**Small walking humanoid robot**

**Who needs it and why**
- University labs and robot football teams need a two-legged humanoid that they can program, drop and repair.
- It is sold and serviced through specialist dealers, who work with hand tools and a small stock of spares.

**Goals**
- 23 driven axes over head, arms, trunk and legs.
- Each joint reports its true angle as soon as it is switched on.
- It stands on one leg for a few seconds with that knee bent to a right angle.
- It gets up from lying face down without help.
- It carries 1 kg at the end of each arm.

**Targets and limits**
- 200 robots a year.
- No taller than 1.3 m and no heavier than 35 kg.
- 48 V supply. It runs 2 hours at an average of 250 W, and the battery is changed without tools.
- A handler can catch it from behind as it falls. Allow three times its weight.
- A stop control on the body cuts power to every joint.

**Surroundings**
- Indoors, on hard floors and artificial turf, with dust and crumbs but no rain.
- It falls often, from standing height.

**Must fit**
- One depth camera, 124 × 29 × 26 mm, looking forward from the head.
- Two computer modules, each 88 × 66 × 40 mm.

**Service**
- A dealer replaces any failed joint with hand tools.

**The maker**
- A precision machine shop with an assembly bench.
- It can look after at most eight dedicated moulds for this product.

The designer's answer:

## What 30 kg asks of each joint

I aim at 30 kg, which weighs 294 N, and 1,175 mm from sole to crown. The hip-to-knee length is 236 mm and the shin is 280 mm. With the knee at a right angle and the hip over the ankle, the knee stands 236 × 280 / 366 = 180 mm off the line of the weight. One leg then needs 294 × 0.180 = 53 N m.

Every drive has a frameless motor and a two-stage planetary gear, taken at 95 % efficiency. For the large one, 3.9 × 35.4 × 0.95 = 131 N m.

| Axis | Needed, N m | Working | Drive, rated / peak, N m |
|---|---|---|---|
| Knee | 53 | 294 × 0.180 | large, 47 / 131 |
| Hip pitch | 29 | weight 100 mm ahead of the hip | large, 47 / 131 |
| Hip roll | 31 | 294 × 0.106, half the hip spacing | medium, 17.9 / 50 |
| Hip yaw | 11 | sole scrubbing: 294 × 0.6 × 0.06 | medium, 17.9 / 50 |
| Shoulder | 6.7 | 1 kg at 0.42 m is 4.1; the arm itself about 2.6, estimated | small, 6.6 / 18.5 |
| Elbow | 2.4 | 1 kg at 0.215 m, plus the forearm | small, 6.6 / 18.5 |
| Neck | under 1 | light head | small, held to 7 |

The waist carries no weight about its axis and takes a medium drive. In all there are 14 small, 5 medium and 4 large drives.

## Choices that shape the robot

| Question | Option | Outcome |
|---|---|---|
| How many drive sizes? | One, the large | Drives alone come to about 30 kg instead of 16 (estimated), and the robot to about 44 kg. Too heavy |
| | Two, with the medium at the knee | 17.9 N m rated and 50 peak, against 53. Fails |
| | **Three** | Chosen |
| Where do the ankle drives sit? | One small drive on each ankle axis | 18.5 / 294 = 63 mm of forward balance on a foot that reaches 121 mm |
| | Medium drives at the ankle | Strong enough, but about 0.9 kg each where the leg swings fastest |
| | **Two small drives in the calf, with rods to the heel** | Both work each axis. Chosen |
| What carries the trunk? | The moulded shell | Plastic has about a thirtieth of aluminium's stiffness, and every repair would open the structure |
| | **Milled plates under removable shells** | Chosen |

## One drive, three sizes

The output turns in a single crossed roller bearing. An optical disc on the rotor serves the motor. A magnet on a spindle from the output gives the joint's true angle at switch-on.

The case's torque should not hang on screw friction, so hardened dowels run from the housing through the bearing retainer into the link. In a large drive four dowels at 44 mm radius take 131 / (4 × 0.044) = 744 N each, or 38 MPa in shear at 5 mm diameter.

At hip roll, shoulder roll, elbow, knee and neck pitch, a second bearing behind the drive supports the link. It floats endwise, because the output bearing already locates the link. The supplier must confirm the crossed rollers' moment ratings.

Four M5 screws hold the cheek behind the hip roll drive, the upper two in lugs that stand up from the yoke. M4 would only just equal the worst load; by their stress areas M5 give 14.2 / 8.78 = 1.6 times the grip.

## An ankle worked from the calf

The two calf drives face opposite sides. Each turns a 45 mm crank, and curved rods run to ball joints behind the ankle. Moving together they pitch the foot; moving against each other they roll it.

With the foot flat, a rod passes about 50 mm from the pitch axis and 39 mm from the crank's axis. The pair therefore gives 2 × 18.5 × 1.29 = 48 N m, against 294 × 0.121 = 36 N m at the toe's edge. With the toes 50° up this falls to 31 N m, too little for the toe's edge: the controller must then keep the weight within 31 / 294 = 105 mm of the ankle.

Roll is the weaker axis. It has about 22 N m with the foot flat, against 294 × 0.05 = 15 N m at the sole's edge, but only about 7 N m at 50° toe-up. The full ±25° of roll is there only from 38° toe-up to 5° toe-down.

## Shells that take falls, and a grip for catching

Chest and back shells have ribs that seat on the edges of the frame plates, so a fall does not load their screws. A webbing strap hangs from two anchors on the spine plate. At 900 N each lug takes 450 N. Its bar is 23.5 mm long, 5.4 mm wide and 2.5 mm thick, so simply supported it sees 450 × 23.5 / 8 / 12.2 = 109 MPa, which stainless steel 304 bears, as it yields at about 205 MPa.

A cover closes each heel, and 2 mm of open-cell foam lies in each fan duct. The vents' 5 mm holes and 6 mm slots alone would let crumbs through to the computers; the foam has 45 pores to the inch, so they are about 25.4 / 45 = 0.6 mm wide.

## Pieces at 200 a year

The drives make 4,600 sets a year, which suits turning. I spend moulds only on large shells, optical parts, rubber and repeated pieces: chest, back, forearm half, visor, status lens and ball tip. That is six.

| Pieces | Material | Process | What it asks of the shape |
|---|---|---|---|
| Drive housings, end shields, covers | 6061 | turned, then milled | round seats, few settings |
| Bearing retainers, output flanges, rotor hubs | 7075 | turned | bearing seat and pilot in one chucking |
| Yokes, hip blocks, arm and leg cheeks, shins, cranks, rods | 7075 | milled | open pockets, radiused corners |
| Thigh and arm sleeves | 7075 and 6061 | turned from tube | cup form, with the bracket spliced in |
| Torso plates | 6061, spine 7075 | milled | mostly flat, with some edges tapped |
| Chest, back, forearm | PC-ABS | injection moulded | draft; side slides on the torso |
| Visor, lenses | PC | injection moulded | straight pull |
| Guards, head shells, cable holders | PA12 | nylon powder printing | walls mostly 1.4 to 2.6 mm, no tool |
| Soles | rubber | laser-cut | flat sheet |

Motors, gears, bearings, computers, camera, cells and fans are bought.

## Power, and wires across 23 joints

The pack holds 48 × 10.5 = 504 Wh, and 504 / 250 = 2.0 hours. It slides in from the back against foam cushions and is held by two finger latches. The main fuse is 30 A, and the power board has copper to carry that for good: 0.07 mm thick and 12 mm wide on both faces, for each pole. That is 2 × 12 × 0.07 = 1.68 mm², which over 100 mm out and back turns about 1.9 W into heat. Copper of half the thickness would double that.

The stop button opens the switch that feeds the drives. Each driver board then shorts its motor's windings, so that the robot sinks instead of dropping. A small capacitor keeps the transistors that do this switched on.

Supply and a twisted data pair run from drive to drive down each limb. Cables crossing a joint are tied or clamped on both sides. The arm's wires pass through the shoulder's hollow spindle. Neck yaw, waist, shoulder pitch, arm twist and hip yaw have hard stops 3° past their range, so a limp joint cannot wind up its cables.

## Building and opening it

Drives are built on the bench first, then the shanks, legs and arms. The torso frame takes its drives, computers and boards. Pelvis, legs and head follow. The shoulders are wired before the shells close, and the arms go on after that. Battery, back panel and strap come last. Drives are screwed to their links, but reaching an inner joint means taking off the limb beyond it.

## Check against the brief

| Target | Verdict |
|---|---|
| 200 a year, at most eight moulds | Met: six moulds |
| 1.3 m, 35 kg | Met: 1,175 mm, about 30 kg |
| 23 driven axes | Met |
| True angle at switch-on | Met in layout. The encoder chips' pins must be confirmed before boards are ordered |
| One leg, knee at a right angle | To be tested. Knee and hip roll have the peak torque, but both exceed their rating, and ankle roll is weak in this posture: about 9 N m at 40° toe-up, which holds the weight only within 9 / 294 = 31 mm of the foot's middle line. Whether the balance control can keep to that has to be worked out before release |
| Getting up | To be tested. With half the weight on each arm, the shoulder's lever must stay under 18.5 / 147 = 126 mm. A motion that does so has yet to be worked out |
| 1 kg at each arm's end | Met for short moves. A long hold at full stretch is just over the rating, 6.7 against 6.6 N m, and is to be tested; the controller must bend the arm before the motor's thermistor reads too hot. A fixing for the load is missed: the ball tip has none, so the load must be strapped on (step 2) |
| 48 V, 2 hours at 250 W | To be tested when new, and missed once the pack ages. 2.0 hours is the nominal capacity of a new pack, with nothing in reserve for ageing or an early cut-off (step 1) |
| Battery without tools | Met |
| Catching at three times its weight | Lug holds at 109 MPa. The whole path is to be tested |
| Stop control | Met. There are no brakes, only the shorted windings. How fast the robot sinks against them is to be tested, and someone should hold the strap |
| Dust | To be tested. Both heels are covered, and pores of 0.6 mm keep crumbs from the fans. How much fine dust the foam holds back, and how well the computers cool behind it, is not yet known |
| Falls | To be tested |
| Camera and computers | Met: drawn in place at 124 × 29 × 26 mm and 88 × 66 × 40 mm |
| Joint replacement with hand tools | Met, with the limb off for inner joints and the bonded caps at knee and crank prised off. Cable holders bonded to a drive are renewed with it. At shoulder pitch the arm's wires must also be taken out of their plug, which does not pass the spindle's 6 mm bore |

Three limits remain. The support cheeks behind the drives are held by screw friction alone, which at hip roll is about 1.6 times the worst load. For the cheeks at knee, shoulder roll, elbow and neck pitch that sum is still to be done. The drives cannot all peak at once, so the controller must hold them to the fuses. The large gear's last stage reaches an estimated 1,570 MPa of tooth contact at peak, so its life under repeated peaks must be tested.

## What comes next

The model below has neither of these changes yet, and the first holds up its release.

1. Add a fourth row of cells: 48 × 14 = 672 Wh, of which 2 hours take 74 %. It costs about 0.8 kg and needs a larger bay. The pack already lies within 4 mm of the waist drive, 2 mm of the deck and 0.5 mm of each side plate, so what makes way for the row has to be worked out.
2. Offer a second forearm whose tip is printed with a threaded fixing for loads. The ball tip is bonded on, but two screws free the whole forearm. The new tip's shape and thread have to be worked out for 1 kg at full stretch.

design.py (build123d, millimetres) builds the pieces and their assembly, and ends with product, the parts list, where each made piece names the folder of its shop programs. Its other words: bodies: what moves as one, the first standing still; joins: how the copies of a body hold; joints: a tree, each at 0 in the pose drawn; stops: copies that meet at the end of a range; loops: pins that close a linkage; couples: gears, screws, belts and cables; springs: their two ends; order: each copy with the way it comes from, and how far; show: about six seconds of the product at work; yearly: how many are made in a year; spec: the ratings, loads, sizes and flows of such a product; drives: what moves each axis; tools: tool points with their payload; balances: it walks, flies, swims or balances; harnesses: wires and cables with their ends, holds and runs, cut to length; tolerances: datums, sizes and fits that matter, by piece. Part 1 of 5:

FILE: design.py
"""Each piece is drawn in the frame of its link, as on the standing robot with its arms held out: x forward, y left, z up.
Limb pieces are drawn for the left side. A drive has its output face at z = 0, its drum below and its inlet socket toward +x."""

import math
from bisect import bisect
from collections import defaultdict
from contextlib import contextmanager
from dataclasses import dataclass, field
from functools import cache
from itertools import accumulate

from build123d import *


# ---------------------------------------------------------------- skeleton, from the middle of the hip pitch axis
NECK_Z = 420
SHOULDER_X, SHOULDER_Y, SHOULDER_Z = -5, 153.3, 334.5
TWIST_Y, ELBOW_Y, BALL_Y, BALL_D = 60.5, 147, 215, 58
HIP_Y, ROLL_DROP, YAW_DROP = 106, 20, 82
KNEE_X, KNEE_Z = -14, -134
ANKLE_Z, CROSS_DROP, SOLE_Z = -280, 12, -37

# Ranges of the left side and of the trunk, from straight legs and arms held out; the controller keeps one limb off another
RANGES = {
    "neck yaw": (-58, 58), "neck pitch": (-18, 47), "waist": (-58, 58),
    "shoulder pitch": (-188, 68), "shoulder roll": (-94, 88), "arm twist": (-128, 128), "elbow": (-120, 0),
    "hip pitch": (-118, 118), "hip roll": (-21, 88), "hip yaw": (-58, 58), "knee": (0, 123),
    "ankle pitch": (-50, 20), "ankle roll": (-25, 25),  # the rods allow the whole roll from -38 to 5 of pitch, and less toward its ends
}
LIE_ANGLE, LIE_HEIGHT = 88.25, 65.9
POSE = {
    "neck yaw": -27, "neck pitch": -2.2, "waist": 0,
    "shoulder pitch": 12, "shoulder roll": -81, "arm twist": 0, "elbow": -31,
    "hip pitch": 0, "left hip roll": -4, "right hip roll": 1, "hip yaw": 0, "knee": 12, "left ankle pitch": -12, "right ankle pitch": -5, "ankle roll": 0,
}

# Where each drive's output face lies on its axis
WAIST_FACE, NECK_YAW_FACE, NECK_PITCH_FACE = 85.5, 381, 28
SHOULDER_PITCH_FACE, SHOULDER_ROLL_FACE, ELBOW_FACE = 101, 31, 30
HIP_PITCH_FACE, HIP_ROLL_FACE, KNEE_FACE, ANKLE_FACE = 61, 36, 35, 22.5

# Ankle linkage
CALF_X, UPPER_CRANK_Z, LOWER_CRANK_Z, CRANK_R = -20, -98, -159, 45
JUMPER_Z = (UPPER_CRANK_Z + LOWER_CRANK_Z) / 2
HEEL_X, HEEL_Z, ROD_Y = -46, 33, 26.5
LONG_ROD, LONG_BOW, SHORT_ROD, SHORT_BOW = 180, 27, 120, 10
ROD_T, ROD_W, EYE_R, EYE_BORE = 5, 11, 10.5, 16
HEEL_BALL_W, CRANK_BALL_W, ROD_BALL_D = 16, 9, 13

# Fits
PRESS = 0.02  # interference of ring gears and pins
LIGHT_PRESS = 0.01  # of the thin bearings, which keep their play
CAP_PLAY = 0.35  # of a printed cap's spigot
SLIP = 0.04  # play of spigots, off the shaft
SNUG = 0.02  # of pilots on ground parts, and of bearing rings that slide
NIP = 0.2  # a retainer and a flange's hub stop this short, so that their screws still clamp bearing rings that are 0.12 under width
NOSE_PLAY = 0.1  # of a drive's nose in its mounting ring
FLOAT = 0.2  # end play of a floating bearing
BOND = 0.05  # play of bonded seats
PIN_HOLE_OVER, PIN_HOLE_POSITION = 0.03, 0.02  # oversize and zone of the reamed holes for the carrier's three pins and for a drive's case dowels
PIN_UNDER, PIN_POSITION = BOND - PIN_HOLE_OVER, 0.07  # undersize and zone of the carrier's pins, as the gear set is ordered
GAP = 0.5  # between a mounting ring and what turns in front of it
DRUM_PLAY = 0.3  # round a drive's drum, a side
LEAD = 0.4  # lead-in chamfers
SHUT_OFF = 3.5  # lean of the faces on which a mould's core and cavity shut, in degrees
PITCH = {2: 0.4, 3: 0.5, 4: 0.7, 5: 0.8}
CLEARANCE = {2: 2.4, 2.9: 3.4, 3: 3.4, 4: 4.5, 5: 5.5}
CAP, BUTTON, SUNK, TAPPING = "ISO4762", "ISO7380", "ISO10642", "TAPPING"
# Every machine screw is bought with a locking patch, which its standard name leaves out
HEADS = {  # diameter, height, key
    (CAP, 2): (3.8, 2, 1.5), (CAP, 3): (5.5, 3, 2.5), (CAP, 4): (7, 4, 3), (CAP, 5): (8.5, 5, 4),
    (BUTTON, 3): (5.7, 1.65, 2), (BUTTON, 4): (7.6, 2.2, 2.5), (BUTTON, 5): (9.5, 2.75, 3),
    (SUNK, 3): (6.72, 1.86, 2), (SUNK, 4): (8.96, 2.48, 2.5), (SUNK, 5): (11.2, 3.1, 3), (TAPPING, 2.9): (5.5, 2.4, 2),
}

# Ball bearings as bore, outside, width
ROTOR_BEARING, SUPPORT_BEARING, HIP_BEARING, ANKLE_BEARING = (10, 19, 5), (35, 44, 5), (35, 47, 7), (10, 22, 6)

# ---------------------------------------------------------------- drives
TUBE_D, TUBE_BORE = 7, 6  # hollow output spindle
SPINDLE_TUBE, SPINDLE_ROD = (TUBE_D, TUBE_BORE, 7.5), (4, 0, 4.4)  # outside, bore, and the suns' bore round it; the rod leaves a small sun its rim
FIRST_STAGE, LARGE_FIRST_STAGE = (0.4, 25, 107, 3), (0.4, 19, 107, 3)  # module, sun and ring teeth, planets
SUN_SEAT, SUN_COLLAR = 11.5, 12.8  # the rotor hub's seat has a straight knurl, drawn plain
LIP, PILOT_H, DOWEL_D, DOWEL_L, DOWEL_OUT = 2.5, 2, 3, 6, 2.5
GEAR_PILOT, LUG_W, LUG_H = 2, 8, 3  # the ring gear centres the retainer, and its lugs take the torque
GEAR_LIP = 1.1  # of the ring gear, where it bears on the output bearing
PLANET_INSET = 1.2  # of the second stage's planets, from each face of its ring
POST_WALL, POST_PLAY = 1.5, 0.5  # of the carrier's tapped posts
DOWEL_ROOM = 0.5  # under a case dowel's end in a blind hole
GEAR_SEAL, SPINDLE_SEAL = (44, 0.8), (1, 1.2)  # the two lip seals that shut the grease in: outside and width; section and width
SEAL_GRIP = 0.2  # a lip is this much smaller than its shaft
WINDING_GAP, SHIELD_SPIGOT = 1, 2.5
SHIELD_T, BOARD_LIFT, BOARD_T, COVER_H, COVER_T = 1.5, 2.6, 1.6, 10.5, 1.5
COVER_LEDGE = 1  # under the status lens
BOARD_POSTS = (60, 300, 180)  # the first two take screws
PHASE_ANGLES, THERMISTOR_ANGLES = (208, 240, 272), (146, 154)
OUTPUT_MAGNET = (10, 3)  # outside and width of the output encoder's ring
BOARD_HOLE, MAGNET_SUNK = 10.5, 1.2  # the board lifts off over that ring, which stands in its hole as a gap seal
ENCODER_SHIELD = (50, 0.5)  # a steel disc on each hip pitch drive keeps the other's magnet from its encoder
CODE_DISC, CODE_R, CODE_GAP = (9, 17.5, 0.5), 7.95, 1.8  # the rotor's optical encoder: bore, outside and thickness; radius of its track; way to the board
MOUTH_D = 32  # of a drive's cover
SOCKET_PITCH, LATCH_W = 3, 12  # Micro-Fit 3.0, and the room for its thumb latch
SOCKET_DEPTH, SOCKET_PEGS = 8.9, (4.58, 2.15, 3)  # Micro-Fit 3.0 header: pins behind its mouth; pegs behind it, in from the end pins, and their holes
LENS_W, LENS_H, LENS_ANGLE = 8, 3.3, 90  # every drive has its status light, also where a sleeve or cover hides it
FLUTE_D, FLUTE_DEPTH = 8, 0.5  # round-bottomed cooling flutes
CHEEK_GAP, CHEEK_T = 1, 6  # a support cheek behind a drive
# End stops of the joints whose links never meet: beside the output flange, a lug on the link runs in the gap of a lip in the mounting ring
STOP_LUGS = {"neck yaw": "+y", "waist": "+x", "shoulder pitch": "+x", "arm twist": "+x", "hip yaw": "+x"}  # the lug's side, with the joint at zero
STOP_D, STOP_ARC, STOP_OVERRUN = {"Small": 40, "Medium": 52}, 40, 3  # over the lug; its width, and its way past each end of the range, in degrees
STOP_PLAY = 0.3  # of lug and lip, from flange and retainer


@dataclass(frozen=True)
class Drive:
    """One size of joint drive. Depths count back from the output face."""

    name: str
    drum: float
    nose: float
    seat: float  # depth of the mounting face
    ring: float  # thickness of the link's mounting ring
    mount: tuple  # circle, thread, count, screw length
    bearing: tuple  # crossed roller bearing: bore, outside, width
    flange: tuple  # diameter, thickness
    output: tuple  # circle, thread, engaged length
    dowels: tuple
    pilot: float
    hub: tuple  # carrier screws and pins: circle, thread, screw length, pin
    gear: tuple  # ring gear: outside and width of the second stage, then of the first
    rim: tuple  # width of the ring gear's seat, and bore of the shoulder behind it
    teeth: tuple  # second stage: module, sun, ring, planets
    coil: float  # depth at which the windings begin
    motor: tuple  # outside, stack, length over windings, stator bore, rotor bore, rim
    torque: tuple  # of the motor, rated and peak, N m
    cover: tuple  # circle, thread, screw length, angles in each quarter
    poles: int  # of a socket; eight give supply and ground three contacts each
    flutes: tuple  # how many in a row, their length, and each row's way from the end shield
    keepers: tuple  # the two screws that hold the retainer until the drive is mounted: kind, thread, length
    support: tuple  # the ball bearing on its journal
    case_dowels: tuple  # they carry the case's torque from the housing through the retainer into the link: diameter, length, count, length in the link
    first: tuple = FIRST_STAGE
    spindle: tuple = SPINDLE_TUBE
    post_rise: float = 0  # four planets leave the carrier's tapped posts no room between them, so these stand this far into the flange

    @property
    def gear_front(self):
        return self.flange[1] + self.bearing[2]

    @property
    def gear_back(self):
        return self.gear_front + self.gear[1] + self.gear[3]

    @property
    def split(self):
        return self.gear_front + GEAR_PILOT

    @property
    def shoulder(self):
        return self.gear_front + self.rim[0]

    @property
    def stack_front(self):
        return self.coil + (self.motor[2] - self.motor[1]) / 2

    @property
    def shield(self):
        return self.coil + self.motor[2] + WINDING_GAP

    @property
    def board(self):
        return self.shield + SHIELD_T + BOARD_LIFT

    @property
    def length(self):
        return self.shield + SHIELD_T + COVER_H

    @property
    def board_r(self):
        return self.motor[0] / 2 - 0.6

    @property
    def post_r(self):
        return self.motor[0] / 2 - 3.5

    @property
    def lead_r(self):
        return (self.motor[0] + self.motor[3]) / 4 - 0.25

    @property
    def outlet_r(self):
        return 9 if self is MEDIUM else 9.2

    @property
    def socket_half(self):
        return self.poles * SOCKET_PITCH / 2 + 2

    @property
    def ratio(self):
        return (1 + self.first[2] / self.first[1]) * (1 + self.teeth[2] / self.teeth[1])

    @property
    def sun_tips(self):
        return self.first[0] * (self.first[1] + 2)

    @property
    def gear_seal(self):
        return self.sun_tips + SEAL_GRIP, *GEAR_SEAL

    @property
    def spindle_seal(self):
        return self.spindle[0], self.spindle[0] + 2 * SPINDLE_SEAL[0], SPINDLE_SEAL[1]

    @property
    def carrier_post(self):
        return self.hub[1] + 2 * POST_WALL

    @property
    def dowel_end(self):
        return self.seat + self.case_dowels[1] - self.case_dowels[3]


SMALL = Drive("Small", drum=58, nose=44, seat=5.5, ring=5, mount=(52, 3, 4, 18), bearing=(25, 41, 8), flange=(35, 5.5), output=(29, 3, 5), dowels=(0,), pilot=10,
              hub=(18, 3, 12, 3), gear=(47, 7, 46, 5), rim=(7, 45.8), teeth=(0.4, 25, 107, 3), coil=26, motor=(50, 8, 16, 35, 26, 1.6), torque=(0.25, 0.7),
              cover=(54, 2, 14, (45,)), poles=4, flutes=(32, 16, (8,)), keepers=(CAP, 2, 14), support=SUPPORT_BEARING, case_dowels=(3, 16, 2, 3))
MEDIUM = Drive("Medium", drum=78, nose=60, seat=6.5, ring=6, mount=(70, 4, 6, 20), bearing=(30, 55, 10), flange=(44, 6.5), output=(36, 4, 6), dowels=(0, 180), pilot=12,
               hub=(21, 4, 16, 4), gear=(62, 8.5, 50, 6), rim=(8.5, 58), teeth=(0.6, 24, 90, 3), coil=28.5, motor=(70, 10, 20, 51, 40, 2), torque=(0.75, 2.1),
               cover=(74, 2, 14, (30, 65)), poles=8, flutes=(48, 16, (8,)), keepers=(CAP, 3, 14), support=HIP_BEARING, case_dowels=(4, 20, 2, 4))
LARGE = Drive("Large", drum=96, nose=72, seat=10, ring=9, mount=(88, 4, 8, 16), bearing=(50, 66, 8), flange=(58, 4.5), output=(40, 5, 8), dowels=(0, 180), pilot=14,
              hub=(24, 4, 8, 6), gear=(78, 10, 46, 9.5), rim=(7.5, 74.2), teeth=(0.75, 21, 91, 4), coil=23, motor=(85, 13, 24, 63, 51, 2.2), torque=(1.4, 3.9),
              cover=(90.5, 3, 14, (45,)), poles=8, flutes=(56, 9, (4, 15)), keepers=(BUTTON, 3, 8), support=SUPPORT_BEARING, case_dowels=(5, 14, 4, 5),
              first=LARGE_FIRST_STAGE, spindle=SPINDLE_ROD, post_rise=4)
DRIVES = (SMALL, MEDIUM, LARGE)
GEAR_EFFICIENCY = 0.95

# ---------------------------------------------------------------- skins: height, half width, back, front, fullness (front, back), widest line
TORSO_ROWS = [(80, 91, -80, 64, (5, 8), SHOULDER_X), (130, 95, -80, 66, (5, 8), SHOULDER_X), (192, 102, -80, 70, (5, 8), SHOULDER_X), (270, 112, -80, 74, (4.5, 8), SHOULDER_X),
              (310, 116, -80, 69, (4, 7), SHOULDER_X), (340, 117, -80, 61, (3.5, 6), SHOULDER_X), (387, 116, -80, 56, (3.2, 6), SHOULDER_X)]
TORSO_WALL, TORSO_SEAM, TORSO_FLOOR, DRAFT = 2.8, SHOULDER_X, TORSO_ROWS[0][0] + 0.2, 1
WAIST_SLOT_X, WAIST_SLOT_Y = -66, 26.5  # the rear end of the back shell's opening for the waist and the legs' cables
PANEL_X, PANEL_T = -93, 2
PLINTH = [(PANEL_X, 107, 85, 320, 97, 10), (-80, 94, 86, 355, 101, 16), (-45, 92, 87.5, 358, 103, 16)]  # x, bottom and its half width, top and its half width, corner
PLINTH_FOOT = (-79, -66, 112, 326)  # x and z between which the plinth's flanks are rounded into the back
LID_Y, LID_Z = 77, (130, 227)
LATCH_Y, LATCH_Z, LATCH_TRAVEL = 46, 171, 5
BOLT_X, BOLT_W, LATCH_PLAY = (-85.75, -79.75), 20, 0.25
SPRING_D, SPRING_WIRE, SPRING_FITTED, SPRING_FREE = 6, 0.6, 21, 25
ANCHOR_X, ANCHOR_Z, ANCHOR_D, ANCHOR_Y = -92, 344, 30, (46, 58)
ANCHOR_PLAY, KEY_WAY_R = 0.6, 11  # round an anchor in its window, and the trough by which a key reaches its screws
STRAP_W, STRAP_T, STRAP_REACH, STRAP_LEAN, STRAP_SPLAY, STRAP_CIRCLE = 22, 3, 166, 25, 16, 15
STRAP_SWING = (-51, 60)  # from the lean, until the lugs meet the back
STRAP_LUG_T, STRAP_BAR, STRAP_BAR_W, STRAP_PIVOT_D = 2.5, 22.5, 5.4, 21  # a lug's thickness, the way from its pivot to its bar, and that bar's width
STRAP_EYE_R, STRAP_RETURN_R, STRAP_LAP = 4.5, 20, 36  # middle line round the bar and back to the leg, and the stitched length
WAVE_WASHER_OD, WAVE_WASHER_ID, WAVE_WASHER_T, WAVE_WASHER_HIGH = 25.6, 21.4, 0.3, 1.4  # 3.2 high when free
BUTTON_X, STOP_Y, POWER_Y, BUTTON_Z = (-74, -71), 22, -8, 343
VENT_X, VENT_Z = -16, 262
SIDE_PLUG_AT, SIDE_PLUG_D = (-48, 93.8, 126), 5  # on the left flank only
SIDE_SEAM = [(-9, 119), (-56, 119), (-60, 236), (-52, 246), (-46, 292)]  # round each side panel, as x and z
CHEST_CREASE = [(-98, 279), (-68, 264), (68, 264), (98, 279)]  # as y and z
SIDE_SLOT, SIDE_HOLE, GROOVE_W, GROOVE_DEPTH = [(-36, 260, 3), (-36, 279, 3)], (-60, 328), 1.2, 0.6
HEAD_ROWS = [(22, 32, -12, 52, (2.4, 2.2), 12), (48, 52, -44, 68, (3.4, 2.2), 8), (80, 64, -62, 73, (4.5, 2.3), 5), (110, 68, -68, 73, (6, 2.3), 5), (190, 68, -68, 73, (5.4, 2.3), 5)]
HEAD_WALL, HEAD_SEAM, VISOR_T, VISOR_X, VISOR_GAP = 2.6, 30, 2, 41.5, 0.3
FACE_X, FACE_BLEND = 66.5, 8  # the visor's flat front, and the radius round it
EAR_X, EAR_Y, EAR_Z, EAR_D, GRILLE_D = -5, 65, 105, 60, 53
KNEE_CAP_ROWS = [(-176, 40, -60, 22, 5.5, -20), (-156, 41, -66, 39, 5.5, -16), (-128, 42, -66, 48, 4, -10), (-102, 42, -56, 46, 3, -5), (-86, 42, -44, 43, 2.25, -1), (-77.3, 42, -42, 42, 2, -1)]
SHIN_GUARD_ROWS = [(-249, 16.5, 3, 22, 3, 13), (-220, 23, 13, 33, 3, 23), (-185, 27, 25, 44, 3.5, 35), (-150, 30, 27, 48, 4, 38), (-100, 33, 27, 48, 4, 38), (-53, 33, 27, 48, 4, 38)]
HIP_GUARD_ROWS = [(-75, 28, -15, 15, 2, 0), (-40, 27, -17.5, 17.5, 3, 0), (23, 23, -18, 18, 3.5, 0)]
SHOULDER_GUARD_ROWS = [(-27, 27, -17, 17, 5, 0), (15, 26, -16.5, 16.5, 5, 0), (46, 19, -10, 10, 4, 0)]
ARM_COVER_ROWS = [(71.3, 32, -32, 32, 2, -3), (82, 31, -31, 29, 2.1, -3), (98, 28, -30, 23, 2.8, -3), (112, 26, -29, 20, 3.5, -3), (128, 26, -29, 20, 4, -3)]
COVER_WALL = 2
INSTEP = [(-106, 13), (-66, 25), (-25, 32), (40, 24), (80, 17), (125, 14)]  # x, height over the rim
SHOULDER_DUST_RING, HIP_DUST_RING = (45, 56, 0.6), (54, 59, 0.6)

# ---------------------------------------------------------------- frames
BASE_X, BASE_Z, DECK_FRONT, DECK_Z, DECK_Y = (-52, 48), (86, 92), 59, (228, 234), 101.5
SHOULDER_PLATE_FRONT, FAN_X, FAN_Z, FAN_D = 33, 5, 265, 37
FILTER_T = 2  # of the foam in each fan duct
SIDE_Y, SHOULDER_PLATE_Y, FRAME_X = (75, 83), (92.5, 100.5), (-40, 38)
SPINE_X, NECK_LEG_Y, NECK_LEG_Z = (-45, -40), 27, 342
CASE_X, CASE_Y, CASE_Z = (-79, 44), 74.5, (151, 226)
CONTACT_Z, DOCK_X, CONTACTS = 214, 47.5, {4: (3.6,), 1.5: (10, 14)}  # diameter and y of the contacts: plus and minus; pilot, data, clock and a spare
BAY_ARM_X, BAY_ARM_Z, BAY_POST_X = PANEL_X + TORSO_WALL, (146, 191), -62  # a side plate's arm, and its post for a cable tie
BAY_STOP_X, BAY_STOP_Y, BAY_STOP_Z, CUSHION_T, BAY_PLAY = (46, 52), 65, (168, 220), 3, 0.3
COMPUTER, COMPUTER_AT = (88, 66, 40), (5, 41)
COMPUTER_SOCKETS = {"power": ("Micro-Fit 2", (-30, 22)), "usb 1": ("USB-A", (31, 20)), "usb 2": ("USB-A", (31, -20)), "network": ("RJ45", (36, 0))}
SOCKETS = {"Micro-Fit 2": (7.2, 7.2, 7), "USB-A": (12.5, 5.1, 12), "USB-C": (8.6, 2.8, 7), "RJ45": (11.9, 6.8, 14), "JST GH 4": (6.4, 4.4, 3.2), "JST PH 2": (6, 4.7, 4.7)}
TRUNK_BOARD, TRUNK_BOARD_X, POWER_BOARD_Z, BUS_BOARD_Z = (130, 44), -48, 257, 307
TRUNK_BOARD_HOLES = [(u, v) for u in (-61, 61) for v in (-18, 18)]
# Sockets on the trunk boards: reference, then toward the robot's right and downward from the board's middle
POWER_SOCKETS = {"battery": ("J1", 0, 5.5), "drives": ("J2", 0, -12), "vision": ("J3", -44, -13), "motion": ("J4", 44, -13), "left fan": ("J5", -58, 4), "right fan": ("J6", 58, 4),
                 "power button": ("J7", 24, -15), "stop button": ("J8", 13, -15)}
BUS_SOCKETS = {"supply": ("J1", -14, 15), "left leg": ("J2", -58, 0), "right leg": ("J3", 58, 0), "left arm": ("J4", -28, 2), "right arm": ("J5", 28, 2),
               "left shoulder": ("J6", -39, 13), "right shoulder": ("J7", 39, 13), "waist": ("J8", 39, -9), "neck": ("J9", 0, 2), "computer": ("J10", 14, -3), "inertial unit": ("J11", -42, -12),
               "pack data": ("J12", 2, 16)}
FORWARD_SOCKETS = ("battery", "drives", "supply", "pack data", "left arm", "right arm", "left shoulder", "right shoulder", "neck", "computer")  # the others face the back panel
BRANCHES = {"LL": ["left leg"], "RL": ["right leg"], "LA": ["left arm", "left shoulder"], "RA": ["right arm", "right shoulder"], "TR": ["waist", "neck"]}  # the sockets of each CAN bus
MAIN_AMPS = 30  # the pack's rating, and the main fuse
MAIN_FUSE_AT, MAIN_FUSE_PEG = (-15, 13), 2.4  # its ATO holder's place on the power board, and the hole for that holder's peg
FLEX = "fine-stranded PTFE"  # thin-walled torsion wire
FEEDS = {"hip": (15, 20, 3, FLEX), "leg": (15, 20, 3, FLEX), "ankle": (8, 18, 1, FLEX), "arm": (7, 20, 1, "silicone"), "shoulder": (7, 20, 1, FLEX),
         "waist": (8, 22, 2, "silicone"), "neck": (4, 22, 1, "silicone")}  # fuse, AWG, wires and contacts to each pole, insulation
LEG_PINS = {"hip": (1, 2, 3, 9, 10, 11, 4, 12), "leg": (6, 7, 8, 14, 15, 16, 5, 13)}  # supply, ground and CAN of the two feeds in a leg's socket
DRIVE_PINS = {1: (1, 2, 3, 4), 2: (1, 2, 4, 5, 7, 8), 3: (1, 2, 3, 4, 5, 6, 7, 8)}  # the same in a drive's socket, by the wires to a pole
CONTACT_AMPS = {18: 8.5, 20: 7, 22: 5}  # of a Micro-Fit 3.0 contact, by its wire, where only two of a housing carry load; 5 A where more do
# Ribs by which the shells seat on the frame's edges, so that a fall doesn't load their screws: x of the tip, then its y and z, one of them a span
SEAT_T = 1.5
CHEST_SEATS = [*((BASE_X[1], y, (70, 95)) for y in (12, 30, 48)), *((BAY_STOP_X[1], (BAY_STOP_Y, 125), z) for z in (174, 194, 214)), (FRAME_X[1], (SIDE_Y[0], 125), 112),
               *((DECK_FRONT, y, (222, 240)) for y in (13, 25)), *((SHOULDER_PLATE_FRONT, (88, 125), z) for z in (266, 306))]
BACK_SEATS = [(BASE_X[0], 62, (70, 93)), (SPINE_X[0], (90, 125), 320)]  # the plinth also bears on the side plates' arms
PELVIS_TOP_Z, PELVIS_X, PELVIS_R, PELVIS_Y = (51, 62), 34, 60, 49
PELVIS_ROW_Z, PELVIS_DOWEL, PELVIS_DOWEL_X, PELVIS_DOWEL_IN = 56, (5, 16), 28, 9
TIE_D, TIE_L, TIE_R, TIE_ANGLES = 8, 100, 52.5, (-33, -147)  # two spacers tie the pelvis cheeks together under the hip drives
YOKE_TOP, YOKE_STEP, YOKE_D = -66, -76, 90
YOKE_LUG_X, YOKE_LUG_Y, YOKE_LUG_TOP = -14, (20, 31), -54.5  # front, sides and top of the lugs that take the hip cheek's upper screws
THIGH_D, THIGH_END, THIGH_COLLAR = 84, -77, -85
ARM_D, ARM_END, ARM_COLLAR = 64, 68, 71
SPLICE_FLAT, SPLICE_DOWEL = 0.7, 2.5  # depth of the flats under a sleeve's screws; its dowels' way from the rim
CUFF_Y, SPIGOT_Y, SPIGOT_D, WRIST_Y, STUB_D = 42, 76, 30, 166, 30
SHIN_TOP, SHIN_X, KNEE_HUB_D, CRANK_T = (-60, -50), (-24, 34), 26, 13.5
KNEE_DOWEL, KNEE_DOWEL_IN = (5, 16), 9
FORK_Y = (10.5, 17.5)
TOE_BLOCK_X, HEEL_BLOCK_X, HEEL_BASE = (33, 43), (-52, -40), (-14, -12.5)  # the last is the front and the top of the heel block's base
FOOT_X, FOOT_W, FOOT_FLOOR, FOOT_KEEL, FOOT_RIM, SOLE_T = (-102, 121), 100, -27, -24, -13, 6
HEAD_PLATE_Z, MAST_X, MAST_TOP, SPEAKER_X = (62, 70), (8, 14), 172, 36
CAMERA_Z, CAMERA_DEPTH, CAMERA_SPACER = 113, 26, (4.3, 10, 20)  # the spacers' bore, outside and length
CAMERA_X = MAST_X[1] + CAMERA_SPACER[2]
IMAGER_Y, PROJECTOR_Y = 47.5, 12  # the colour lens lies opposite the projector
BAFFLE, BAFFLE_WINDOW = (52, 21, 6), (19, 14)
HEAD_WING_X, HEAD_WING_Y = (9, 23), 48
MICROPHONE_CIRCLE, MICROPHONE_GASKET, GASKET_FITTED = 40, (32, 48, 3), 2  # the gasket's bore, outside and free thickness

# ---------------------------------------------------------------- what holds the cables on both sides of each joint
BUNDLE = {"trunk": 6, "leg": 4.3, "ankle": 3.3, "arm": 3.9, "shaft": 2.7, "neck": 3.4, "waist": 4.4, "signal": 2.2}  # across; a braid adds BRAID
BRAID, GRIP, TIE_HOLE = 0.6, 0.1, 3.4
FINGER_W, FINGER_T = 4, 3  # a bar that a cable is tied to
JOURNAL_FINGER, STAY_FINGER, STAY_REACH = 9.5, 5, 22  # a finger's face behind the journal's tip, and behind the end shield; a stay's tie from the socket's mouth
ANCHOR_REACH = {"Leg": 0.5, "Arm": 6}  # an anchor's tie lies this far before the joint's axis, so that the cable bends evenly
GUIDE_H, GUIDE_REACH, GUIDE_BORE = 13, 15, 5
SHOULDER_SLOT, SHOULDER_CLIP_Y, SHOULDER_CLIP_Z = 6.8, -31.5, (14, 20)
HOOD_Y, HOOD_W, HOOD_TOP, HOOD_GRIP_Y = (6, 68), 26, 42, 12
SADDLE_Z, SADDLE_H = -47.5, 3
SPINE_TIES, TIE_SPAN = {"leg": (86.5, 257), "waist": (79, 246)}, 8  # y and z on the spine plate, each between two holes this far apart
FAN_LEAD_Z = 273
WAIST_TIE, HIP_TIE = (8, 58.5), (-46, 39, 48.3)  # y and z behind the pelvis top; the cable's place under its lug


# ================================================================ modelling helpers
CUT, KEEP = Mode.SUBTRACT, Mode.INTERSECT
WAYS = {"+x": (1, 0, 0), "-x": (-1, 0, 0), "+y": (0, 1, 0), "-y": (0, -1, 0), "+z": (0, 0, 1), "-z": (0, 0, -1)}
UPRIGHT = Plane((0, 0, 0), x_dir=(0, 0, 1), z_dir=(1, 0, 0))
FROM_BASE = (Align.CENTER, Align.CENTER, Align.MIN)


def at(x, y, z, up="+z", toward=None):
    """A place whose z points up and whose x points toward."""
    return Plane((x, y, z), x_dir=WAYS[toward or ("+y" if up[1] == "x" else "+x")], z_dir=WAYS[up]).location


def on(up, level, spots):
    """Places on the face that looks up at that level; spots are the other two coordinates in the order x, y, z."""
    k = "xyz".index(up[1])
    return [at(*spot[:k], level, *spot[k:], up) for spot in spots]


def back_of(place):
    return place * Rot(180, 0, 0)


def polar(r, angle, centre=(0, 0)):
    return centre[0] + r * math.cos(math.radians(angle)), centre[1] + r * math.sin(math.radians(angle))


def circle_of(d, count, start=None, centre=(0, 0)):
    return [polar(d / 2, (180 / count if start is None else start) + 360 * k / count, centre) for k in range(count)]


def honeycomb(pitch, radius, centre=(0, 0)):
    n = int(radius / pitch) + 2
    spots = [(pitch * (i + j % 2 / 2), pitch * j * math.sqrt(3) / 2) for j in range(-n, n + 1) for i in range(-n, n + 1)]
    return [(centre[0] + u, centre[1] + v) for u, v in spots if math.hypot(u, v) <= radius]


def outline(*corners):
    """A sketch through corners (u, v) or (u, v, radius)."""
    points = [c[:2] for c in corners]
    anticlockwise = sum(a[0] * b[1] - b[0] * a[1] for a, b in zip(points, points[1:] + points[:1])) > 0
    with BuildSketch(mode=Mode.PRIVATE) as sketch:
        Polygon(*(points if anticlockwise else points[::-1]), align=None)
        for u, v, radius in (c for c in corners if len(c) == 3 and c[2]):
            fillet(sketch.vertices().sort_by_distance((u, v, 0))[0], radius)
    return sketch.sketch


def rect(u0, u1, v0, v1, r=0):
    return outline((u0, v0, r), (u1, v0, r), (u1, v1, r), (u0, v1, r))


def disc(d, u=0, v=0):
    with BuildSketch(mode=Mode.PRIVATE) as sketch:
        with Locations((u, v)):
            Circle(d / 2)
    return sketch.sketch


def belt(*circles):
    """A sketch drawn taut round circles (u, v, radius), listed anticlockwise."""
    pairs = list(zip(circles, circles[1:] + circles[:1]))
    normals = [math.degrees(math.atan2(b[1] - a[1], b[0] - a[0]) - math.acos((a[2] - b[2]) / math.dist(a[:2], b[:2]))) for a, b in pairs]
    with BuildSketch(mode=Mode.PRIVATE) as sketch:
        with BuildLine():
            for k, (a, b) in enumerate(pairs):
                if a[2]:
                    CenterArc(a[:2], a[2], normals[k - 1], (normals[k] - normals[k - 1]) % 360)
                Line(polar(a[2], normals[k], a), polar(b[2], normals[k], b))
        make_face()
    return sketch.sketch


def groove(points):
    """A sketch of a narrow band through the points."""
    with BuildSketch(mode=Mode.PRIVATE) as sketch:
        with BuildLine():
            FilletPolyline(*points, radius=6)
            offset(amount=GROOVE_W / 2)
        make_face()
    return sketch.sketch


def pad(sketch, axis, start, end, mode=Mode.ADD):
    """Extrudes a sketch along x (drawn in y, z), y (drawn in x, z) or z (drawn in x, y)."""
    way = Vector(WAYS["+" + axis])
    plane = {"x": Plane.YZ, "y": Plane.XZ, "z": Plane.XY}[axis]
    extrude(Pos(way * min(start, end)) * (plane * sketch), abs(end - start), dir=way, mode=mode)


def chamfered(profile):
    """Corners (diameter, z) or (diameter, z, chamfer) of a turned section, as points (radius, z)."""
    points, plain = [], [Vector(p[0] / 2, p[1]) for p in profile]
    for k, p in enumerate(profile):
        sides = [plain[k] + (plain[j % len(plain)] - plain[k]).normalized() * p[2] for j in (k - 1, k + 1)] if len(p) == 3 else [plain[k]]
        points += [(s.X, s.Y) for s in sides]
    return points


def spun(profile):
    with BuildPart(mode=Mode.PRIVATE) as part:
        revolve(Plane.XZ * outline(*chamfered(profile)), Axis.Z)
    return part.part


def turn(profile, places=(Location(),), mode=Mode.ADD):
    """Revolves a section about the z of each place."""
    solid = spun(profile)
    with Locations(*places):
        add(solid, mode=mode)


def ring_section(bore_d, outside, z0, z1, edge=0.3):
    return [(bore_d, z0, edge), (outside, z0, edge), (outside, z1, edge), (bore_d, z1, edge)]


def holes(places, d, depth):
    with Locations(*places):
        Cylinder(d / 2, depth, align=(Align.CENTER, Align.CENTER, Align.MAX), mode=CUT)


def posts(places, d, height, mode=Mode.ADD):
    with Locations(*places):
        Cylinder(d / 2, height, align=FROM_BASE, mode=mode)


def bore(places, d, depth, lead=LEAD):
    """Seats with a lead-in."""
    turn([(0, 0), (d + 2 * lead, 0), (d, -lead), (d, -depth), (0, -depth)], places, CUT)


def dowel_seats(places, d, depth, play=-PRESS):
    """Blind reamed holes for dowels, pressed unless they are given play; the drill goes on under the reamer."""
    bore(places, d + play, depth, 0.3)
    core, drilled = d - 0.2, depth + 1.5
    turn([(0, -depth), (core, -depth), (core, -drilled), (0, -drilled - core / 2 * math.tan(math.radians(20)))], places, CUT)


@dataclass
class Moulding:
    """A moulded shell: its outer body on one side of the parting, less what core, cavity and slides keep free."""

    pull: str
    parting: float
    body: Part
    room: Part
    windows: list = field(default_factory=list)  # formed by the core
    recesses: list = field(default_factory=list)  # formed by the cavity
    sides: dict = field(default_factory=dict)  # each slide's pull: its block and its pins

    def piece(self):
        with BuildPart() as shell:
            add(self.body)
            add(self.room, mode=CUT)
            way = Vector(WAYS[self.pull])
            split(bisect_by=Plane(Vector(WAYS["+" + self.pull[1]]) * self.parting, z_dir=way), keep=Keep.TOP)
            for steel in (self.windows, self.recesses, *(pins for _, pins in self.sides.values())):
                if steel:
                    add(steel, mode=CUT)
        return shell.part


def solids_of(*features):
    """The solids that features make, apart from any piece. Each is a function and its sizes."""
    with BuildPart(mode=Mode.PRIVATE) as part:
        for feature, *sizes in features:
            feature(*sizes)
    return list(part.part.solids())


@dataclass
class Screws:
    """A set of like screws. Each place is the seat of a head; grip is the way from there to the tapped piece."""

    kind: str
    d: float
    length: float
    grip: float
    places: list

    @property
    def size(self):
        return f"{'' if self.kind == TAPPING else 'M'}{self.d}x{self.length}"


def clearance(screws, sunk=0, mode=CUT):
    """Clearance holes, with countersinks and with counterbores sunk deep."""
    d, head = CLEARANCE[screws.d], HEADS[screws.kind, screws.d][0]
    room = round(head + (0.06 if screws.kind == SUNK else 0.5), 1)
    top = [(d, -(head - d) / 2), (room, (room - head) / 2)] if screws.kind == SUNK else [(d, 0), (room, 0)]
    turn([(0, -screws.grip), (d, -screws.grip), *top, (room, max(sunk, 0.1)), (0, max(sunk, 0.1))], screws.places, mode)


def tapped(screws, through=0):
    """Tapped holes, blind with run-out and drill point, or through a wall of that thickness."""
    d, pitch, places = screws.d, PITCH[screws.d], [p * Pos(0, 0, -screws.grip) for p in screws.places]
    if through:
        return holes(places, d, through)
    thread = screws.length - screws.grip + 1.6 * pitch
    core, drilled = d - pitch, thread + 1.6 * pitch
    turn([(0, 0), (d, 0), (d, -thread), (core, -thread), (core, -drilled), (0, -drilled - core / 2 * math.tan(math.radians(20)))], places, CUT)


def mount_screws(drive, place=Location()):
    """From the link's ring through the drive's bearing retainer into its housing."""
    circle, d, count, length = drive.mount
    head = drive.ring - d - drive.seat
    return Screws(CAP, d, length, head + drive.split, [place * p for p in on("+z", head, circle_of(circle, count))])


def output_screws(drive, place=Location(), length=None, deeper=0):
    """From the driven link into the output flange."""
    circle, d, engaged = drive.output
    length = length or {3: 10, 4: 12, 5: 14}[d]
    grip = length - engaged - deeper
    return Screws(SUNK, d, length, grip, [place * p for p in on("+z", grip, circle_of(circle, 6))])


def case_dowels(drive, up, depth, place=Location()):
    """On the mounting circle, each midway between two screws, so that a link takes its drive on either side of the robot."""
    return [place * p for p in on(up, -depth, circle_of(drive.mount[0], drive.case_dowels[2], 0))]


def drive_seat(drive, place):
    """Cuts room for a drive's drum, the pilot bore for its nose and the holes for its screws and dowels."""
    holes([place * Pos(0, 0, -drive.seat)], drive.drum + 2 * DRUM_PLAY, drive.length)
    bore([place * at(0, 0, -drive.seat, "-z")], drive.nose, drive.seat)
    clearance(mount_screws(drive, place), drive.ring)
    (d, _, _, engaged), mouths = drive.case_dowels, case_dowels(drive, "-z", drive.seat, place)
    if drive is LARGE:  # its ring is thick enough for blind holes
        dowel_seats(mouths, d, engaged + DOWEL_ROOM, PIN_HOLE_OVER)
    else:
        bore(mouths, d + PIN_HOLE_OVER, drive.ring, 0.3)


def output_seat(drive, place, length=None, sunk=2, deeper=0):
    """Cuts the pilot bore, dowel holes and screw holes by which a link sits on an output flange."""
    screws = output_screws(drive, place, length, deeper)
    bore([place * at(0, 0, 0, "-z")], drive.pilot, screws.grip + sunk)
    bore([place * p for p in on("-z", 0, [polar(drive.output[0] / 2, a) for a in drive.dowels])], DOWEL_D + 0.03, screws.grip + sunk, 0.3)
    clearance(screws, sunk)


def stop_room(drive):
    """Bore and depth of the ring of room that an end stop has between flange and retainer."""
    return drive.flange[0] + 2 * STOP_PLAY, drive.flange[1] - LIP - STOP_PLAY


def stop_sector(place, joint, d, start, end, corner=0):
    """A sector on a drive's output face, between two angles from the joint's stop lug."""
    with BuildSketch(mode=Mode.PRIVATE) as sector:
        with BuildLine():
            rim = CenterArc((0, 0), d / 2, start, end - start)
            Polyline(rim @ 1, (0, 0), rim @ 0)
        make_face()
        if corner:
            fillet(sector.vertices().sort_by_distance((0, 0, 0))[1:], corner)
    return Plane(place.position, WAYS[STOP_LUGS[joint]], Plane(place).z_dir) * sector.sketch


def stop_lug(drive, place, joint):
    inside, depth = stop_room(drive)
    extrude(stop_sector(place, joint, STOP_D[drive.name], -STOP_ARC / 2, STOP_ARC / 2) - place * disc(inside), -depth)


def stop_lip(drive, place, joint):
    """Narrows the pilot bore in front of the drive's nose, but for the lug's way."""
    (inside, depth), (low, high), past, outside = stop_room(drive), RANGES[joint], STOP_ARC / 2 + STOP_OVERRUN, drive.nose - 2 * STOP_PLAY
    extrude(place * Pos(0, 0, -GAP) * (disc(drive.nose) - disc(inside)), GAP - depth)
    extrude(stop_sector(place, joint, outside, low - past, high + past, (outside - STOP_D[drive.name]) / 2), -depth, mode=CUT)


def support_seat(drive, place):
    """Cuts the seat of the bearing on a drive's rear journal; its outer ring floats, as the output bearing locates the link."""
    mouth = [place * Pos(0, 0, -drive.length - CHEEK_GAP)]
    bore(mouth, drive.support[1] + SNUG, drive.support[2] + FLOAT)
    holes(mouth, drive.support[1] - 3, drive.support[2] + 1)


@dataclass
class Splice:
    """Where a bracket's spigot enters a drive's sleeve, in that drive's frame: a collar seats on the rim, two dowels in notches set the angle, and radial screws hold it."""

    drive: Drive
    outside: float
    rim: float
    collar: float
    fixing: tuple  # thread, length, count

    @property
    def spigot(self):
        return self.drive.drum + 2 * DRUM_PLAY - SLIP

    @property
    def start(self):
        return self.drive.length + 1

    def screws(self, place):
        d, length, count = self.fixing
        seat = at(self.outside / 2 - SPLICE_FLAT, 0, -self.start - d - 1.5, "+x")
        return Screws(BUTTON, d, length, 2, [place * Rot(0, 0, 360 * (k + 0.5) / count) * seat for k in range(count)])

    def dowels(self, place):
        return [place * p for p in flanks(self.spigot / 2, [(0, SPLICE_DOWEL - self.rim)])]

    def sleeve_section(self):
        """A cup that takes the drive from behind."""
        nose, seat, inside, (lip, depth) = self.drive.nose, self.drive.seat, self.spigot + SLIP, stop_room(self.drive)
        return [(lip, -GAP), (self.outside, -GAP, 1), (self.outside, -self.rim, 0.3), (inside, -self.rim, LEAD), (inside, -seat), (nose, -seat, LEAD), (nose, -depth), (lip, -depth)]

    def sleeve(self, place):
        turn(self.sleeve_section(), [place])
        clearance(mount_screws(self.drive, place), self.drive.ring)
        bore(case_dowels(self.drive, "+z", GAP, place), self.drive.case_dowels[0] + PIN_HOLE_OVER, self.drive.ring, 0.3)  # reamed from outside the cup
        screws = self.screws(place)
        for seat in screws.places:
            extrude(seat * rect(-12, 12, -20, screws.d + 0.5), 2, mode=CUT)
        holes(screws.places, CLEARANCE[screws.d], 4)
        half = (DOWEL_D + 0.03) / 2
        for seat in self.dowels(Location()):
            extrude(place * Pos(seat.position) * (Plane.XZ * rect(-half, half, -10, 2.2, 1.3)), 4, both=True, mode=CUT)

    def plug(self, place, hands=(0,)):
        """The bracket's spigot and collar, with a notch over the latch of the drive's inlet plug."""
        turn([(0, -self.start), (self.spigot, -self.start, LEAD), (self.spigot, -self.rim), (self.outside, -self.rim), (self.outside, -self.collar), (0, -self.collar)], [place])
        for hand in hands:
            extrude(place * Rot(0, 0, hand) * Pos(0, 0, -self.start) * rect(socket_mouth(self.drive) - 4, self.outside, -LATCH_W / 2, LATCH_W / 2, 3.2), -3, mode=CUT)
        dowel_seats(self.dowels(place), DOWEL_D, DOWEL_L - DOWEL_OUT)
        tapped(self.screws(place))


def cross_section(x, y0, y1, z0, z1, n, mid, slope, side):
    """The outline across X at x: y0 to y1 wide at height mid, z0 to z1 high. n: 2 an ellipse, 3 full, 6 nearly square; (above, below) if they differ. Both halves lean in from mid by slope, the draft."""
    y, half, edges, spans = (y0 + y1) / 2, (y1 - y0) / 2, [], 24 if slope else 12
    for high, power in zip((z1 - mid, z0 - mid), n if isinstance(n, tuple) else (n, n)):
        if abs(high) < 1e-6:
            edges.append(Edge.make_line((x, y1, mid), (x, y0, mid)))
            continue
        lean = min(slope * abs(high), 0.6 * half)
        turns = [k * math.pi / 400 for k in range(401)]
        rise = [abs(math.sin(t)) ** (2 / power) if 0 < k < 400 else 0 for k, t in enumerate(turns)]
        fine = [Vector(x, y + (half - lean * r) * math.copysign(abs(math.cos(t)) ** (2 / power), math.cos(t)), mid + high * r) for t, r in zip(turns, rise)]
        run = [0, *accumulate((b - a).length for a, b in zip(fine, fine[1:]))]
        spots = [(bisect(run, s := run[-1] * k / spans) - 1, s) for k in range(1, spans)]
        points = [fine[0], *(fine[i] + (fine[i + 1] - fine[i]) * ((s - run[i]) / (run[i + 1] - run[i])) for i, s in spots), fine[-1]]
        ways = [Vector(0, -lean, way * high).normalized() * (run[-1] / spans) for way in (1, -1)]
        edges.append(Edge.make_spline(points, ways, parameters=list(range(spans + 1)), scale=False))
    return Wire([edges[side < 0], Edge.make_line((x, y0, mid), (x, y1, mid))] if side else edges)

def rounded(s, depth, how):
    """Rows that close the end s over depth: a "dome", a barrel about "y" or "z" (which narrows at its tip, for draft), or "flat" with an edge of that radius."""
    x, y0, y1, z0, z1, n, mid = s
    y, out = (y0 + y1) / 2, []
    for f in (0.12, 0.2, 0.3, 0.4, 0.5, 0.6, 0.7, 0.8, 0.87, 0.93, 0.97, 0.99, 1):
        fy, fz = {"dome": (f, f), "y": (1, f), "z": (f, 1 - (1 - f) ** 4 * 1.3), "flat": (1, 1)}[how]
        edge = abs(depth) * (1 - f) * (how == "flat")
        out.append((x + depth * (1 - math.sqrt(1 - f * f)), y + (y0 - y) * fy + edge, y + (y1 - y) * fy - edge, mid + (z0 - mid) * fz + edge, mid + (z1 - mid) * fz - edge, n, mid))
    return out


def even(rows):
    """Rows at even steps, on curves that pass through the given ones and never overshoot them: a loft through uneven sections bulges."""
    flat = [(*r[:5], *(r[5] if isinstance(r[5], tuple) else (r[5], r[5])), r[6]) for r in rows]
    steps = [math.hypot(b[0] - a[0], max(abs(v - u) for u, v in zip(a[1:5], b[1:5]))) for a, b in zip(flat, flat[1:])]
    rates = [[(v - u) / h for u, v in zip(a, b)] for a, b, h in zip(flat, flat[1:], steps)]
    slopes = [rates[0], *([2 * p * q / (p + q) if p * q > 0 else 0 for p, q in zip(a, b)] for a, b in zip(rates, rates[1:])), rates[-1]]
    out, count = [], min(max(round(sum(steps) / 15), 20), 40)
    for i in range(count):
        s, k = i * sum(steps) / (count - 1), 0
        while k < len(steps) - 1 and s > steps[k]:
            s, k = s - steps[k], k + 1
        t, h = s / steps[k], steps[k]
        r = [(1 + 2 * t) * (1 - t) ** 2 * a + t * (1 - t) ** 2 * h * p + t * t * (3 - 2 * t) * b + t * t * (t - 1) * h * q for a, b, p, q in zip(flat[k], flat[k + 1], slopes[k], slopes[k + 1])]
        out.append((*r[:5], (r[5], r[6]), r[7]))
    return out


def laid(rows, wall, start, end, past):
    rows = [(*r[:5], r[5] if len(r) > 5 else 2.5, r[6] if len(r) > 6 else (r[3] + r[4]) / 2) for r in rows]
    if wall:
        slope = lambda k, i: (rows[min(k + 1, len(rows) - 1)][i] - rows[max(k - 1, 0)][i]) / (rows[min(k + 1, len(rows) - 1)][0] - rows[max(k - 1, 0)][0])
        rows = [(r[0], *(r[i] + wall * math.hypot(1, slope(k, i)) * (1 if i % 2 else -1) for i in range(1, 5)), *r[5:]) for k, r in enumerate(rows)]
    for way, how in ((1, start), (-1, end)):
        first, rest = (rows[0], rows[1:]) if way > 0 else (rows[-1], rows[-2::-1])
        first = (first[0] + way * (wall if how else -past * bool(wall)), *first[1:])
        rows = ((rounded(first, way * max(how[0] - wall, 1), how[1]) if how else [first]) + rest)[::way]
    return even(rows)


def lofted(rows, wall=0.0, start=None, end=None, side=0, past=1.0, draft=0, plane=Plane.XY):
    """A smooth solid along X through rows (x, y0, y1, z0, z1, n, mid); n and mid may be left off; mid = z0 (a flat bottom) is for solid bodies with square or dome ends only.
    start, end: (depth, "dome", "y", "z" or "flat") closes that end inside the first or last x, round or with an edge radius, and the next row lies further in than depth; None cuts it square and leaves it open.
    With wall: the room inside, which runs past an open end. side: 1 or -1 gives only what lies above or below mid; a room then reaches 1 past it, so that a half shell is the one less the other. plane: where X, Y and Z lie."""
    rows = [(*r[:6], r[6] - side * bool(wall)) for r in laid(rows, wall, start, end, past)]
    near = [(rows[max(k - 1, 0)], rows[min(k + 1, len(rows) - 1)]) for k in range(len(rows))]
    steep = [min(math.hypot(1, max(abs(b[1] - a[1]), abs(b[2] - a[2])) / (b[0] - a[0])), 4) for a, b in near]
    return Solid.make_loft([plane * cross_section(*r, math.tan(math.radians(draft)) * s, side) for r, s in zip(rows, steep)])


def skin(rows, wall=0.0, plane=UPRIGHT, **ends):
    """A limb's outer body, or with wall its room, from rows of height, half width, back, front, fullness and widest line."""
    return lofted([(z, -half, half, back, front, n, mid) for z, half, back, front, n, mid in rows], wall, plane=plane, **ends)


# ================================================================ drives, all inner pieces
def cover_screws(drive):
    circle, d, length, angles = drive.cover
    return Screws(CAP, d, length, SHIELD_T + COVER_H - d - 0.2, on("-z", d + 0.2 - drive.length, [spot for a in angles for spot in circle_of(circle, 4, a)]))


def carrier_screws(drive):
    circle, d, length, _ = drive.hub
    grip = length - (d if drive.post_rise else d + 1)
    return Screws(CAP, d, length, grip, on("+z", grip + drive.post_rise - drive.gear_front, circle_of(circle, 3, 60)))


def board_screws(drive):
    return Screws(CAP, 2, 5, BOARD_T, on("-z", -drive.board - BOARD_T, [polar(drive.post_r, a) for a in BOARD_POSTS[:2]]))


def retainer_screws(drive):
    kind, d, length = drive.keepers
    head = drive.seat + round(HEADS[kind, d][1] + 0.2, 1)
    return Screws(kind, d, length, drive.split - head, on("+z", -head, circle_of(drive.mount[0], 2, 90 / drive.mount[2])))


def gear_lugs(drive, play=0):
    """One between each two mounting screws, off the middle, which is left to the case dowels."""
    r, half = drive.gear[0] / 2, (LUG_W + play) / 2
    return [Rot(0, 0, 360 * (k - 0.25) / drive.mount[2]) * rect(r - 4, r + LUG_H + 10 * play, -half, half, 2.1) for k in range(drive.mount[2])]


def retainer_section(drive):
    front, lip_bore, nose, pilot, step = LIP - drive.flange[1], drive.flange[0] + 0.6, drive.nose - NOSE_PLAY, drive.gear[0] + SNUG, NIP - drive.gear_front
    return [(lip_bore, front), (nose, front, LEAD), (nose, -drive.seat), (drive.drum, -drive.seat, 0.5), (drive.drum, NIP - drive.split, 0.3), (pilot, NIP - drive.split, 0.2),
            (pilot, step), (drive.bearing[1] + SNUG, step, LEAD), (drive.bearing[1] + SNUG, -drive.flange[1]), (lip_bore, -drive.flange[1])]


def make_bearing_retainer(drive):
    """The presser flange: it clamps the output bearing's outer ring and the ring gear against the housing's shoulder."""
    with BuildPart() as retainer:
        turn(retainer_section(drive))
        clearance(mount_screws(drive))
        clearance(retainer_screws(drive), 4)
        bore(case_dowels(drive, "+z", drive.seat), drive.case_dowels[0] - PRESS, drive.split, 0.3)
    return retainer.part


def housing_section(drive):
    gear, coils, stator, room = drive.gear[0] - PRESS, drive.motor[0] - 2, drive.motor[0] + BOND, WINDING_GAP - drive.coil
    return [(gear, -drive.split, LEAD), (drive.drum, -drive.split, 0.3), (drive.drum, -drive.shield, 0.3), (stator, -drive.shield, 0.3), (stator, -drive.stack_front),
            (coils, -drive.stack_front), (coils, room), (drive.rim[1], room), (drive.rim[1], -drive.shoulder), (gear, -drive.shoulder)]


def make_housing(drive):
    count, length, rows = drive.flutes
    with BuildPart() as housing:
        turn(housing_section(drive))
        for row in rows:
            holes(on("+z", row + length - drive.shield, circle_of(drive.drum + FLUTE_D - 2 * FLUTE_DEPTH, count)), FLUTE_D, length)
        for pocket in gear_lugs(drive, SNUG):
            pad(pocket, "z", -drive.shoulder, -drive.split, CUT)
        for screws in (mount_screws, retainer_screws, cover_screws):
            tapped(screws(drive))
        dowel_seats(case_dowels(drive, "+z", drive.split), drive.case_dowels[0], drive.dowel_end - drive.split + DOWEL_ROOM, PIN_HOLE_OVER)
    return housing.part


def flange_section(drive):
    (d, t), hub, shoulder = drive.flange, drive.bearing[0] + LIGHT_PRESS, sum(drive.bearing[:2]) / 2 - 1.5
    spindle = drive.spindle[0] + (PIN_HOLE_OVER if drive.spindle == SPINDLE_ROD else BOND)  # the rod's seat is reamed
    return [(spindle, PILOT_H, LEAD), (drive.pilot - SLIP, PILOT_H, LEAD), (drive.pilot - SLIP, 0), (d, 0, 0.3), (d, 0.4 - t), (shoulder, 0.4 - t), (shoulder, -t),
            (hub, -t), (hub, NIP - drive.gear_front, LEAD), (spindle, NIP - drive.gear_front, LEAD)]


def make_output_flange(drive):
    """The carrier's screws clamp the output bearing's inner ring against its shoulder."""
    with BuildPart() as flange:
        turn(flange_section(drive))
        tapped(output_screws(drive), through=drive.gear_front)
        clearance(carrier_screws(drive), 10)
        if drive.post_rise:
            holes(on("-z", NIP - drive.gear_front, circle_of(drive.hub[0], 3, 60)), drive.carrier_post + POST_PLAY, drive.post_rise)
        bore(on("+z", 0, [polar(drive.output[0] / 2, a) for a in drive.dowels]), DOWEL_D - PRESS, drive.gear_front, 0.3)
        bore(on("-z", NIP - drive.gear_front, circle_of(drive.hub[0], 3, 0)), drive.hub[3] + PIN_HOLE_OVER, drive.gear_front, 0.3)
    return flange.part


def pin_tolerances(drive):
    """The flange's pin holes are placed from its output face and bearing seat."""
    z = NIP - drive.gear_front + 3
    pins = [{"at": [x, y, z], "position": PIN_HOLE_POSITION} for x, y in circle_of(drive.hub[0], 3, 0)]
    return {f"{drive.name} output flange": {"general": "ISO 2768-mK", "datums": [[0, drive.flange[0] / 2 - 1, 0], [0, (drive.bearing[0] + LIGHT_PRESS) / 2, z]], "features": pins},
            f"{drive.name} planet carriers": {"features": [{**pin, "d": drive.hub[3] - PIN_UNDER, "position": PIN_POSITION} for pin in pins]}}


def make_bearing_ring(size, outer):
    bore_d, outside, width = size
    race = bore_d + (outside - bore_d) * (0.33 if size in (ROTOR_BEARING, ANKLE_BEARING) else 0.5)
    with BuildPart() as ring:
        turn(ring_section(race + 0.1, outside, 0, width) if outer else ring_section(bore_d, race - 0.1, 0, width, 0.2))
    return ring.part


def make_ring_gear(drive):
    """Both rings of the two-stage gear set, drawn to their tooth tips."""
    (d2, w2, d1, w1), z = drive.gear, -drive.gear_front
    tips2, tips1 = drive.teeth[0] * (drive.teeth[2] - 2), drive.first[0] * (drive.first[2] - 2)
    with BuildPart() as gear:
        turn(ring_section(drive.bearing[1] - 4, d2, -drive.shoulder, z, 0.1))
        turn(ring_section(tips1, drive.rim[1] - 0.2, z - w2, z - GEAR_LIP, 0.1))
        turn(ring_section(tips1, d1 - 0.4, z - w2 - w1, z - w2 + 1))
        for lug in gear_lugs(drive):
            pad(lug, "z", -drive.shoulder, -drive.split - 0.2)
        holes([Pos(0, 0, z - GEAR_LIP)], tips2 + 0.4, w2 - GEAR_LIP - 0.8)
        holes([Pos(0, 0, z - GEAR_LIP)], tips1, w2)
        holes([at(0, 0, -drive.gear_back, "-z")], GEAR_SEAL[0] - PRESS, GEAR_SEAL[1])
    return gear.part


def make_lip_seal(size, z):
    """Its lip leans toward the grease."""
    shaft, outside, width = size
    lip = shaft - SEAL_GRIP
    with BuildPart() as seal:
        turn([(shaft + 0.8, z), (outside, z), (outside, z + width, 0.1), (lip, z + width), (lip, z + width - 0.3)])
    return seal.part


def spindle_seal_z(drive):
    return 2 * ROTOR_BEARING[2] + 1 - drive.shield


def post_thread(drive):
    return drive.post_rise + PLANET_INSET if drive.post_rise else drive.gear[1] - 1


def make_planet_carriers(drive):
    """Output carrier with its posts, drive pins and planets, and the first stage behind it: one solid without teeth"""
    (_, w2, _, w1), z = drive.gear, -drive.gear_front
    with BuildPart() as carriers:
        posts([Pos(0, 0, z - 1.5)], sum(drive.bearing[:2]) / 2 - 1.5, 1.5)
        posts(on("+z", z, circle_of(drive.hub[0], 3, 0)), drive.hub[3] - PIN_UNDER, 6)
        posts(on("+z" if drive.post_rise else "-z", z, circle_of(drive.hub[0], 3, 60)), drive.carrier_post, drive.post_rise or w2 - 0.5)
        for (module, sun, ring, planets), top, width in ((drive.teeth, z - PLANET_INSET, w2 - 2 * PLANET_INSET), (drive.first, z - w2 - 1, w1 - 2)):
            posts(on("-z", top, circle_of(module * (sun + ring) / 2, planets, 0)), module * ((ring - sun) / 2 - 3), width)
        posts([at(0, 0, z, "-z")], drive.teeth[0] * drive.teeth[1], w2)
        posts([at(0, 0, z - w2, "-z")], 32, 1)
        holes([Pos(0, 0, z)], drive.spindle[2], w2 + w1)
        tapped(carrier_screws(drive), through=post_thread(drive))
    return carriers.part


def make_sun_shaft(drive):
    """Behind its teeth the gear seal runs on a ground land; the spindle's seal lies in a groove of its bore."""
    front, collar, land = -drive.gear_front - drive.gear[1] - 1.3, 2 * ROTOR_BEARING[2] - drive.shield, GEAR_SEAL[1] + 0.1 - drive.gear_back
    tips, journal, back = drive.sun_tips, ROTOR_BEARING[0] + LIGHT_PRESS, CODE_GAP + CODE_DISC[2] - drive.board
    inside, sealed = drive.spindle[2], drive.gear_seal[0]
    with BuildPart() as sun:
        turn([(inside, front), (tips, front, 0.3), (tips, land + 0.3), (sealed, land), (sealed, collar + 5.5), (SUN_SEAT, collar + 5), (SUN_SEAT, collar + 1),
              (SUN_COLLAR, collar + 1), (SUN_COLLAR, collar), (journal, collar), (journal, back, 0.15), (CODE_DISC[0] - SNUG, back), (CODE_DISC[0] - SNUG, back - 1.2, 0.2), (inside, back - 1.2)])
        posts([Pos(0, 0, spindle_seal_z(drive))], *drive.spindle_seal[1:], CUT)
    return sun.part


def rotor_hub_section(drive):
    seat, front, back = drive.motor[4] - BOND, 2 - drive.stack_front, -2 - drive.stack_front - drive.motor[1]
    web, cup, shaft = 2 * ROTOR_BEARING[2] + 1 - drive.shield, drive.motor[4] - (2.5 if drive is SMALL else 4), SUN_SEAT - 2 * PRESS
    nose = [(cup, web + 4), (cup, front), (seat, front, LEAD)] if front > web + 4 else [(seat, web + 4, LEAD)]
    return [(shaft, web + 4, 0.3), *nose, (seat, back), (seat + 3, back), (seat + 3, back - 1), (cup, back - 1), (cup, web), (shaft, web, 0.3)]


def make_rotor_hub(drive):
    with BuildPart() as hub:
        turn(rotor_hub_section(drive))
    return hub.part


def make_rotor(drive):
    outside, z = drive.motor[3] - 1.2, -2 - drive.stack_front - drive.motor[1]
    with BuildPart() as rotor:
        turn(ring_section(drive.motor[4], outside, z, z + drive.motor[1] + 4))
    return rotor.part


def make_stator(drive):
    """Stack, potted windings, and the three phase and two thermistor leads that are soldered into the driver board."""
    outside, stack, length, inside, _, rim = drive.motor
    back = -drive.coil - length
    with BuildPart() as stator:
        turn(ring_section(inside, outside, -drive.stack_front - stack, -drive.stack_front))
        turn(ring_section(inside + 2.6, outside - 2 * rim, back, -drive.coil, 1))
        for angles, d in ((PHASE_ANGLES, 1.4), (THERMISTOR_ANGLES, 0.5)):
            posts(on("-z", back, [polar(drive.lead_r, a) for a in angles]), d, back + drive.board + BOARD_T + 0.5)
    return stator.part


def shield_boss(drive):
    return max(22.4, round(0.315 * drive.drum))
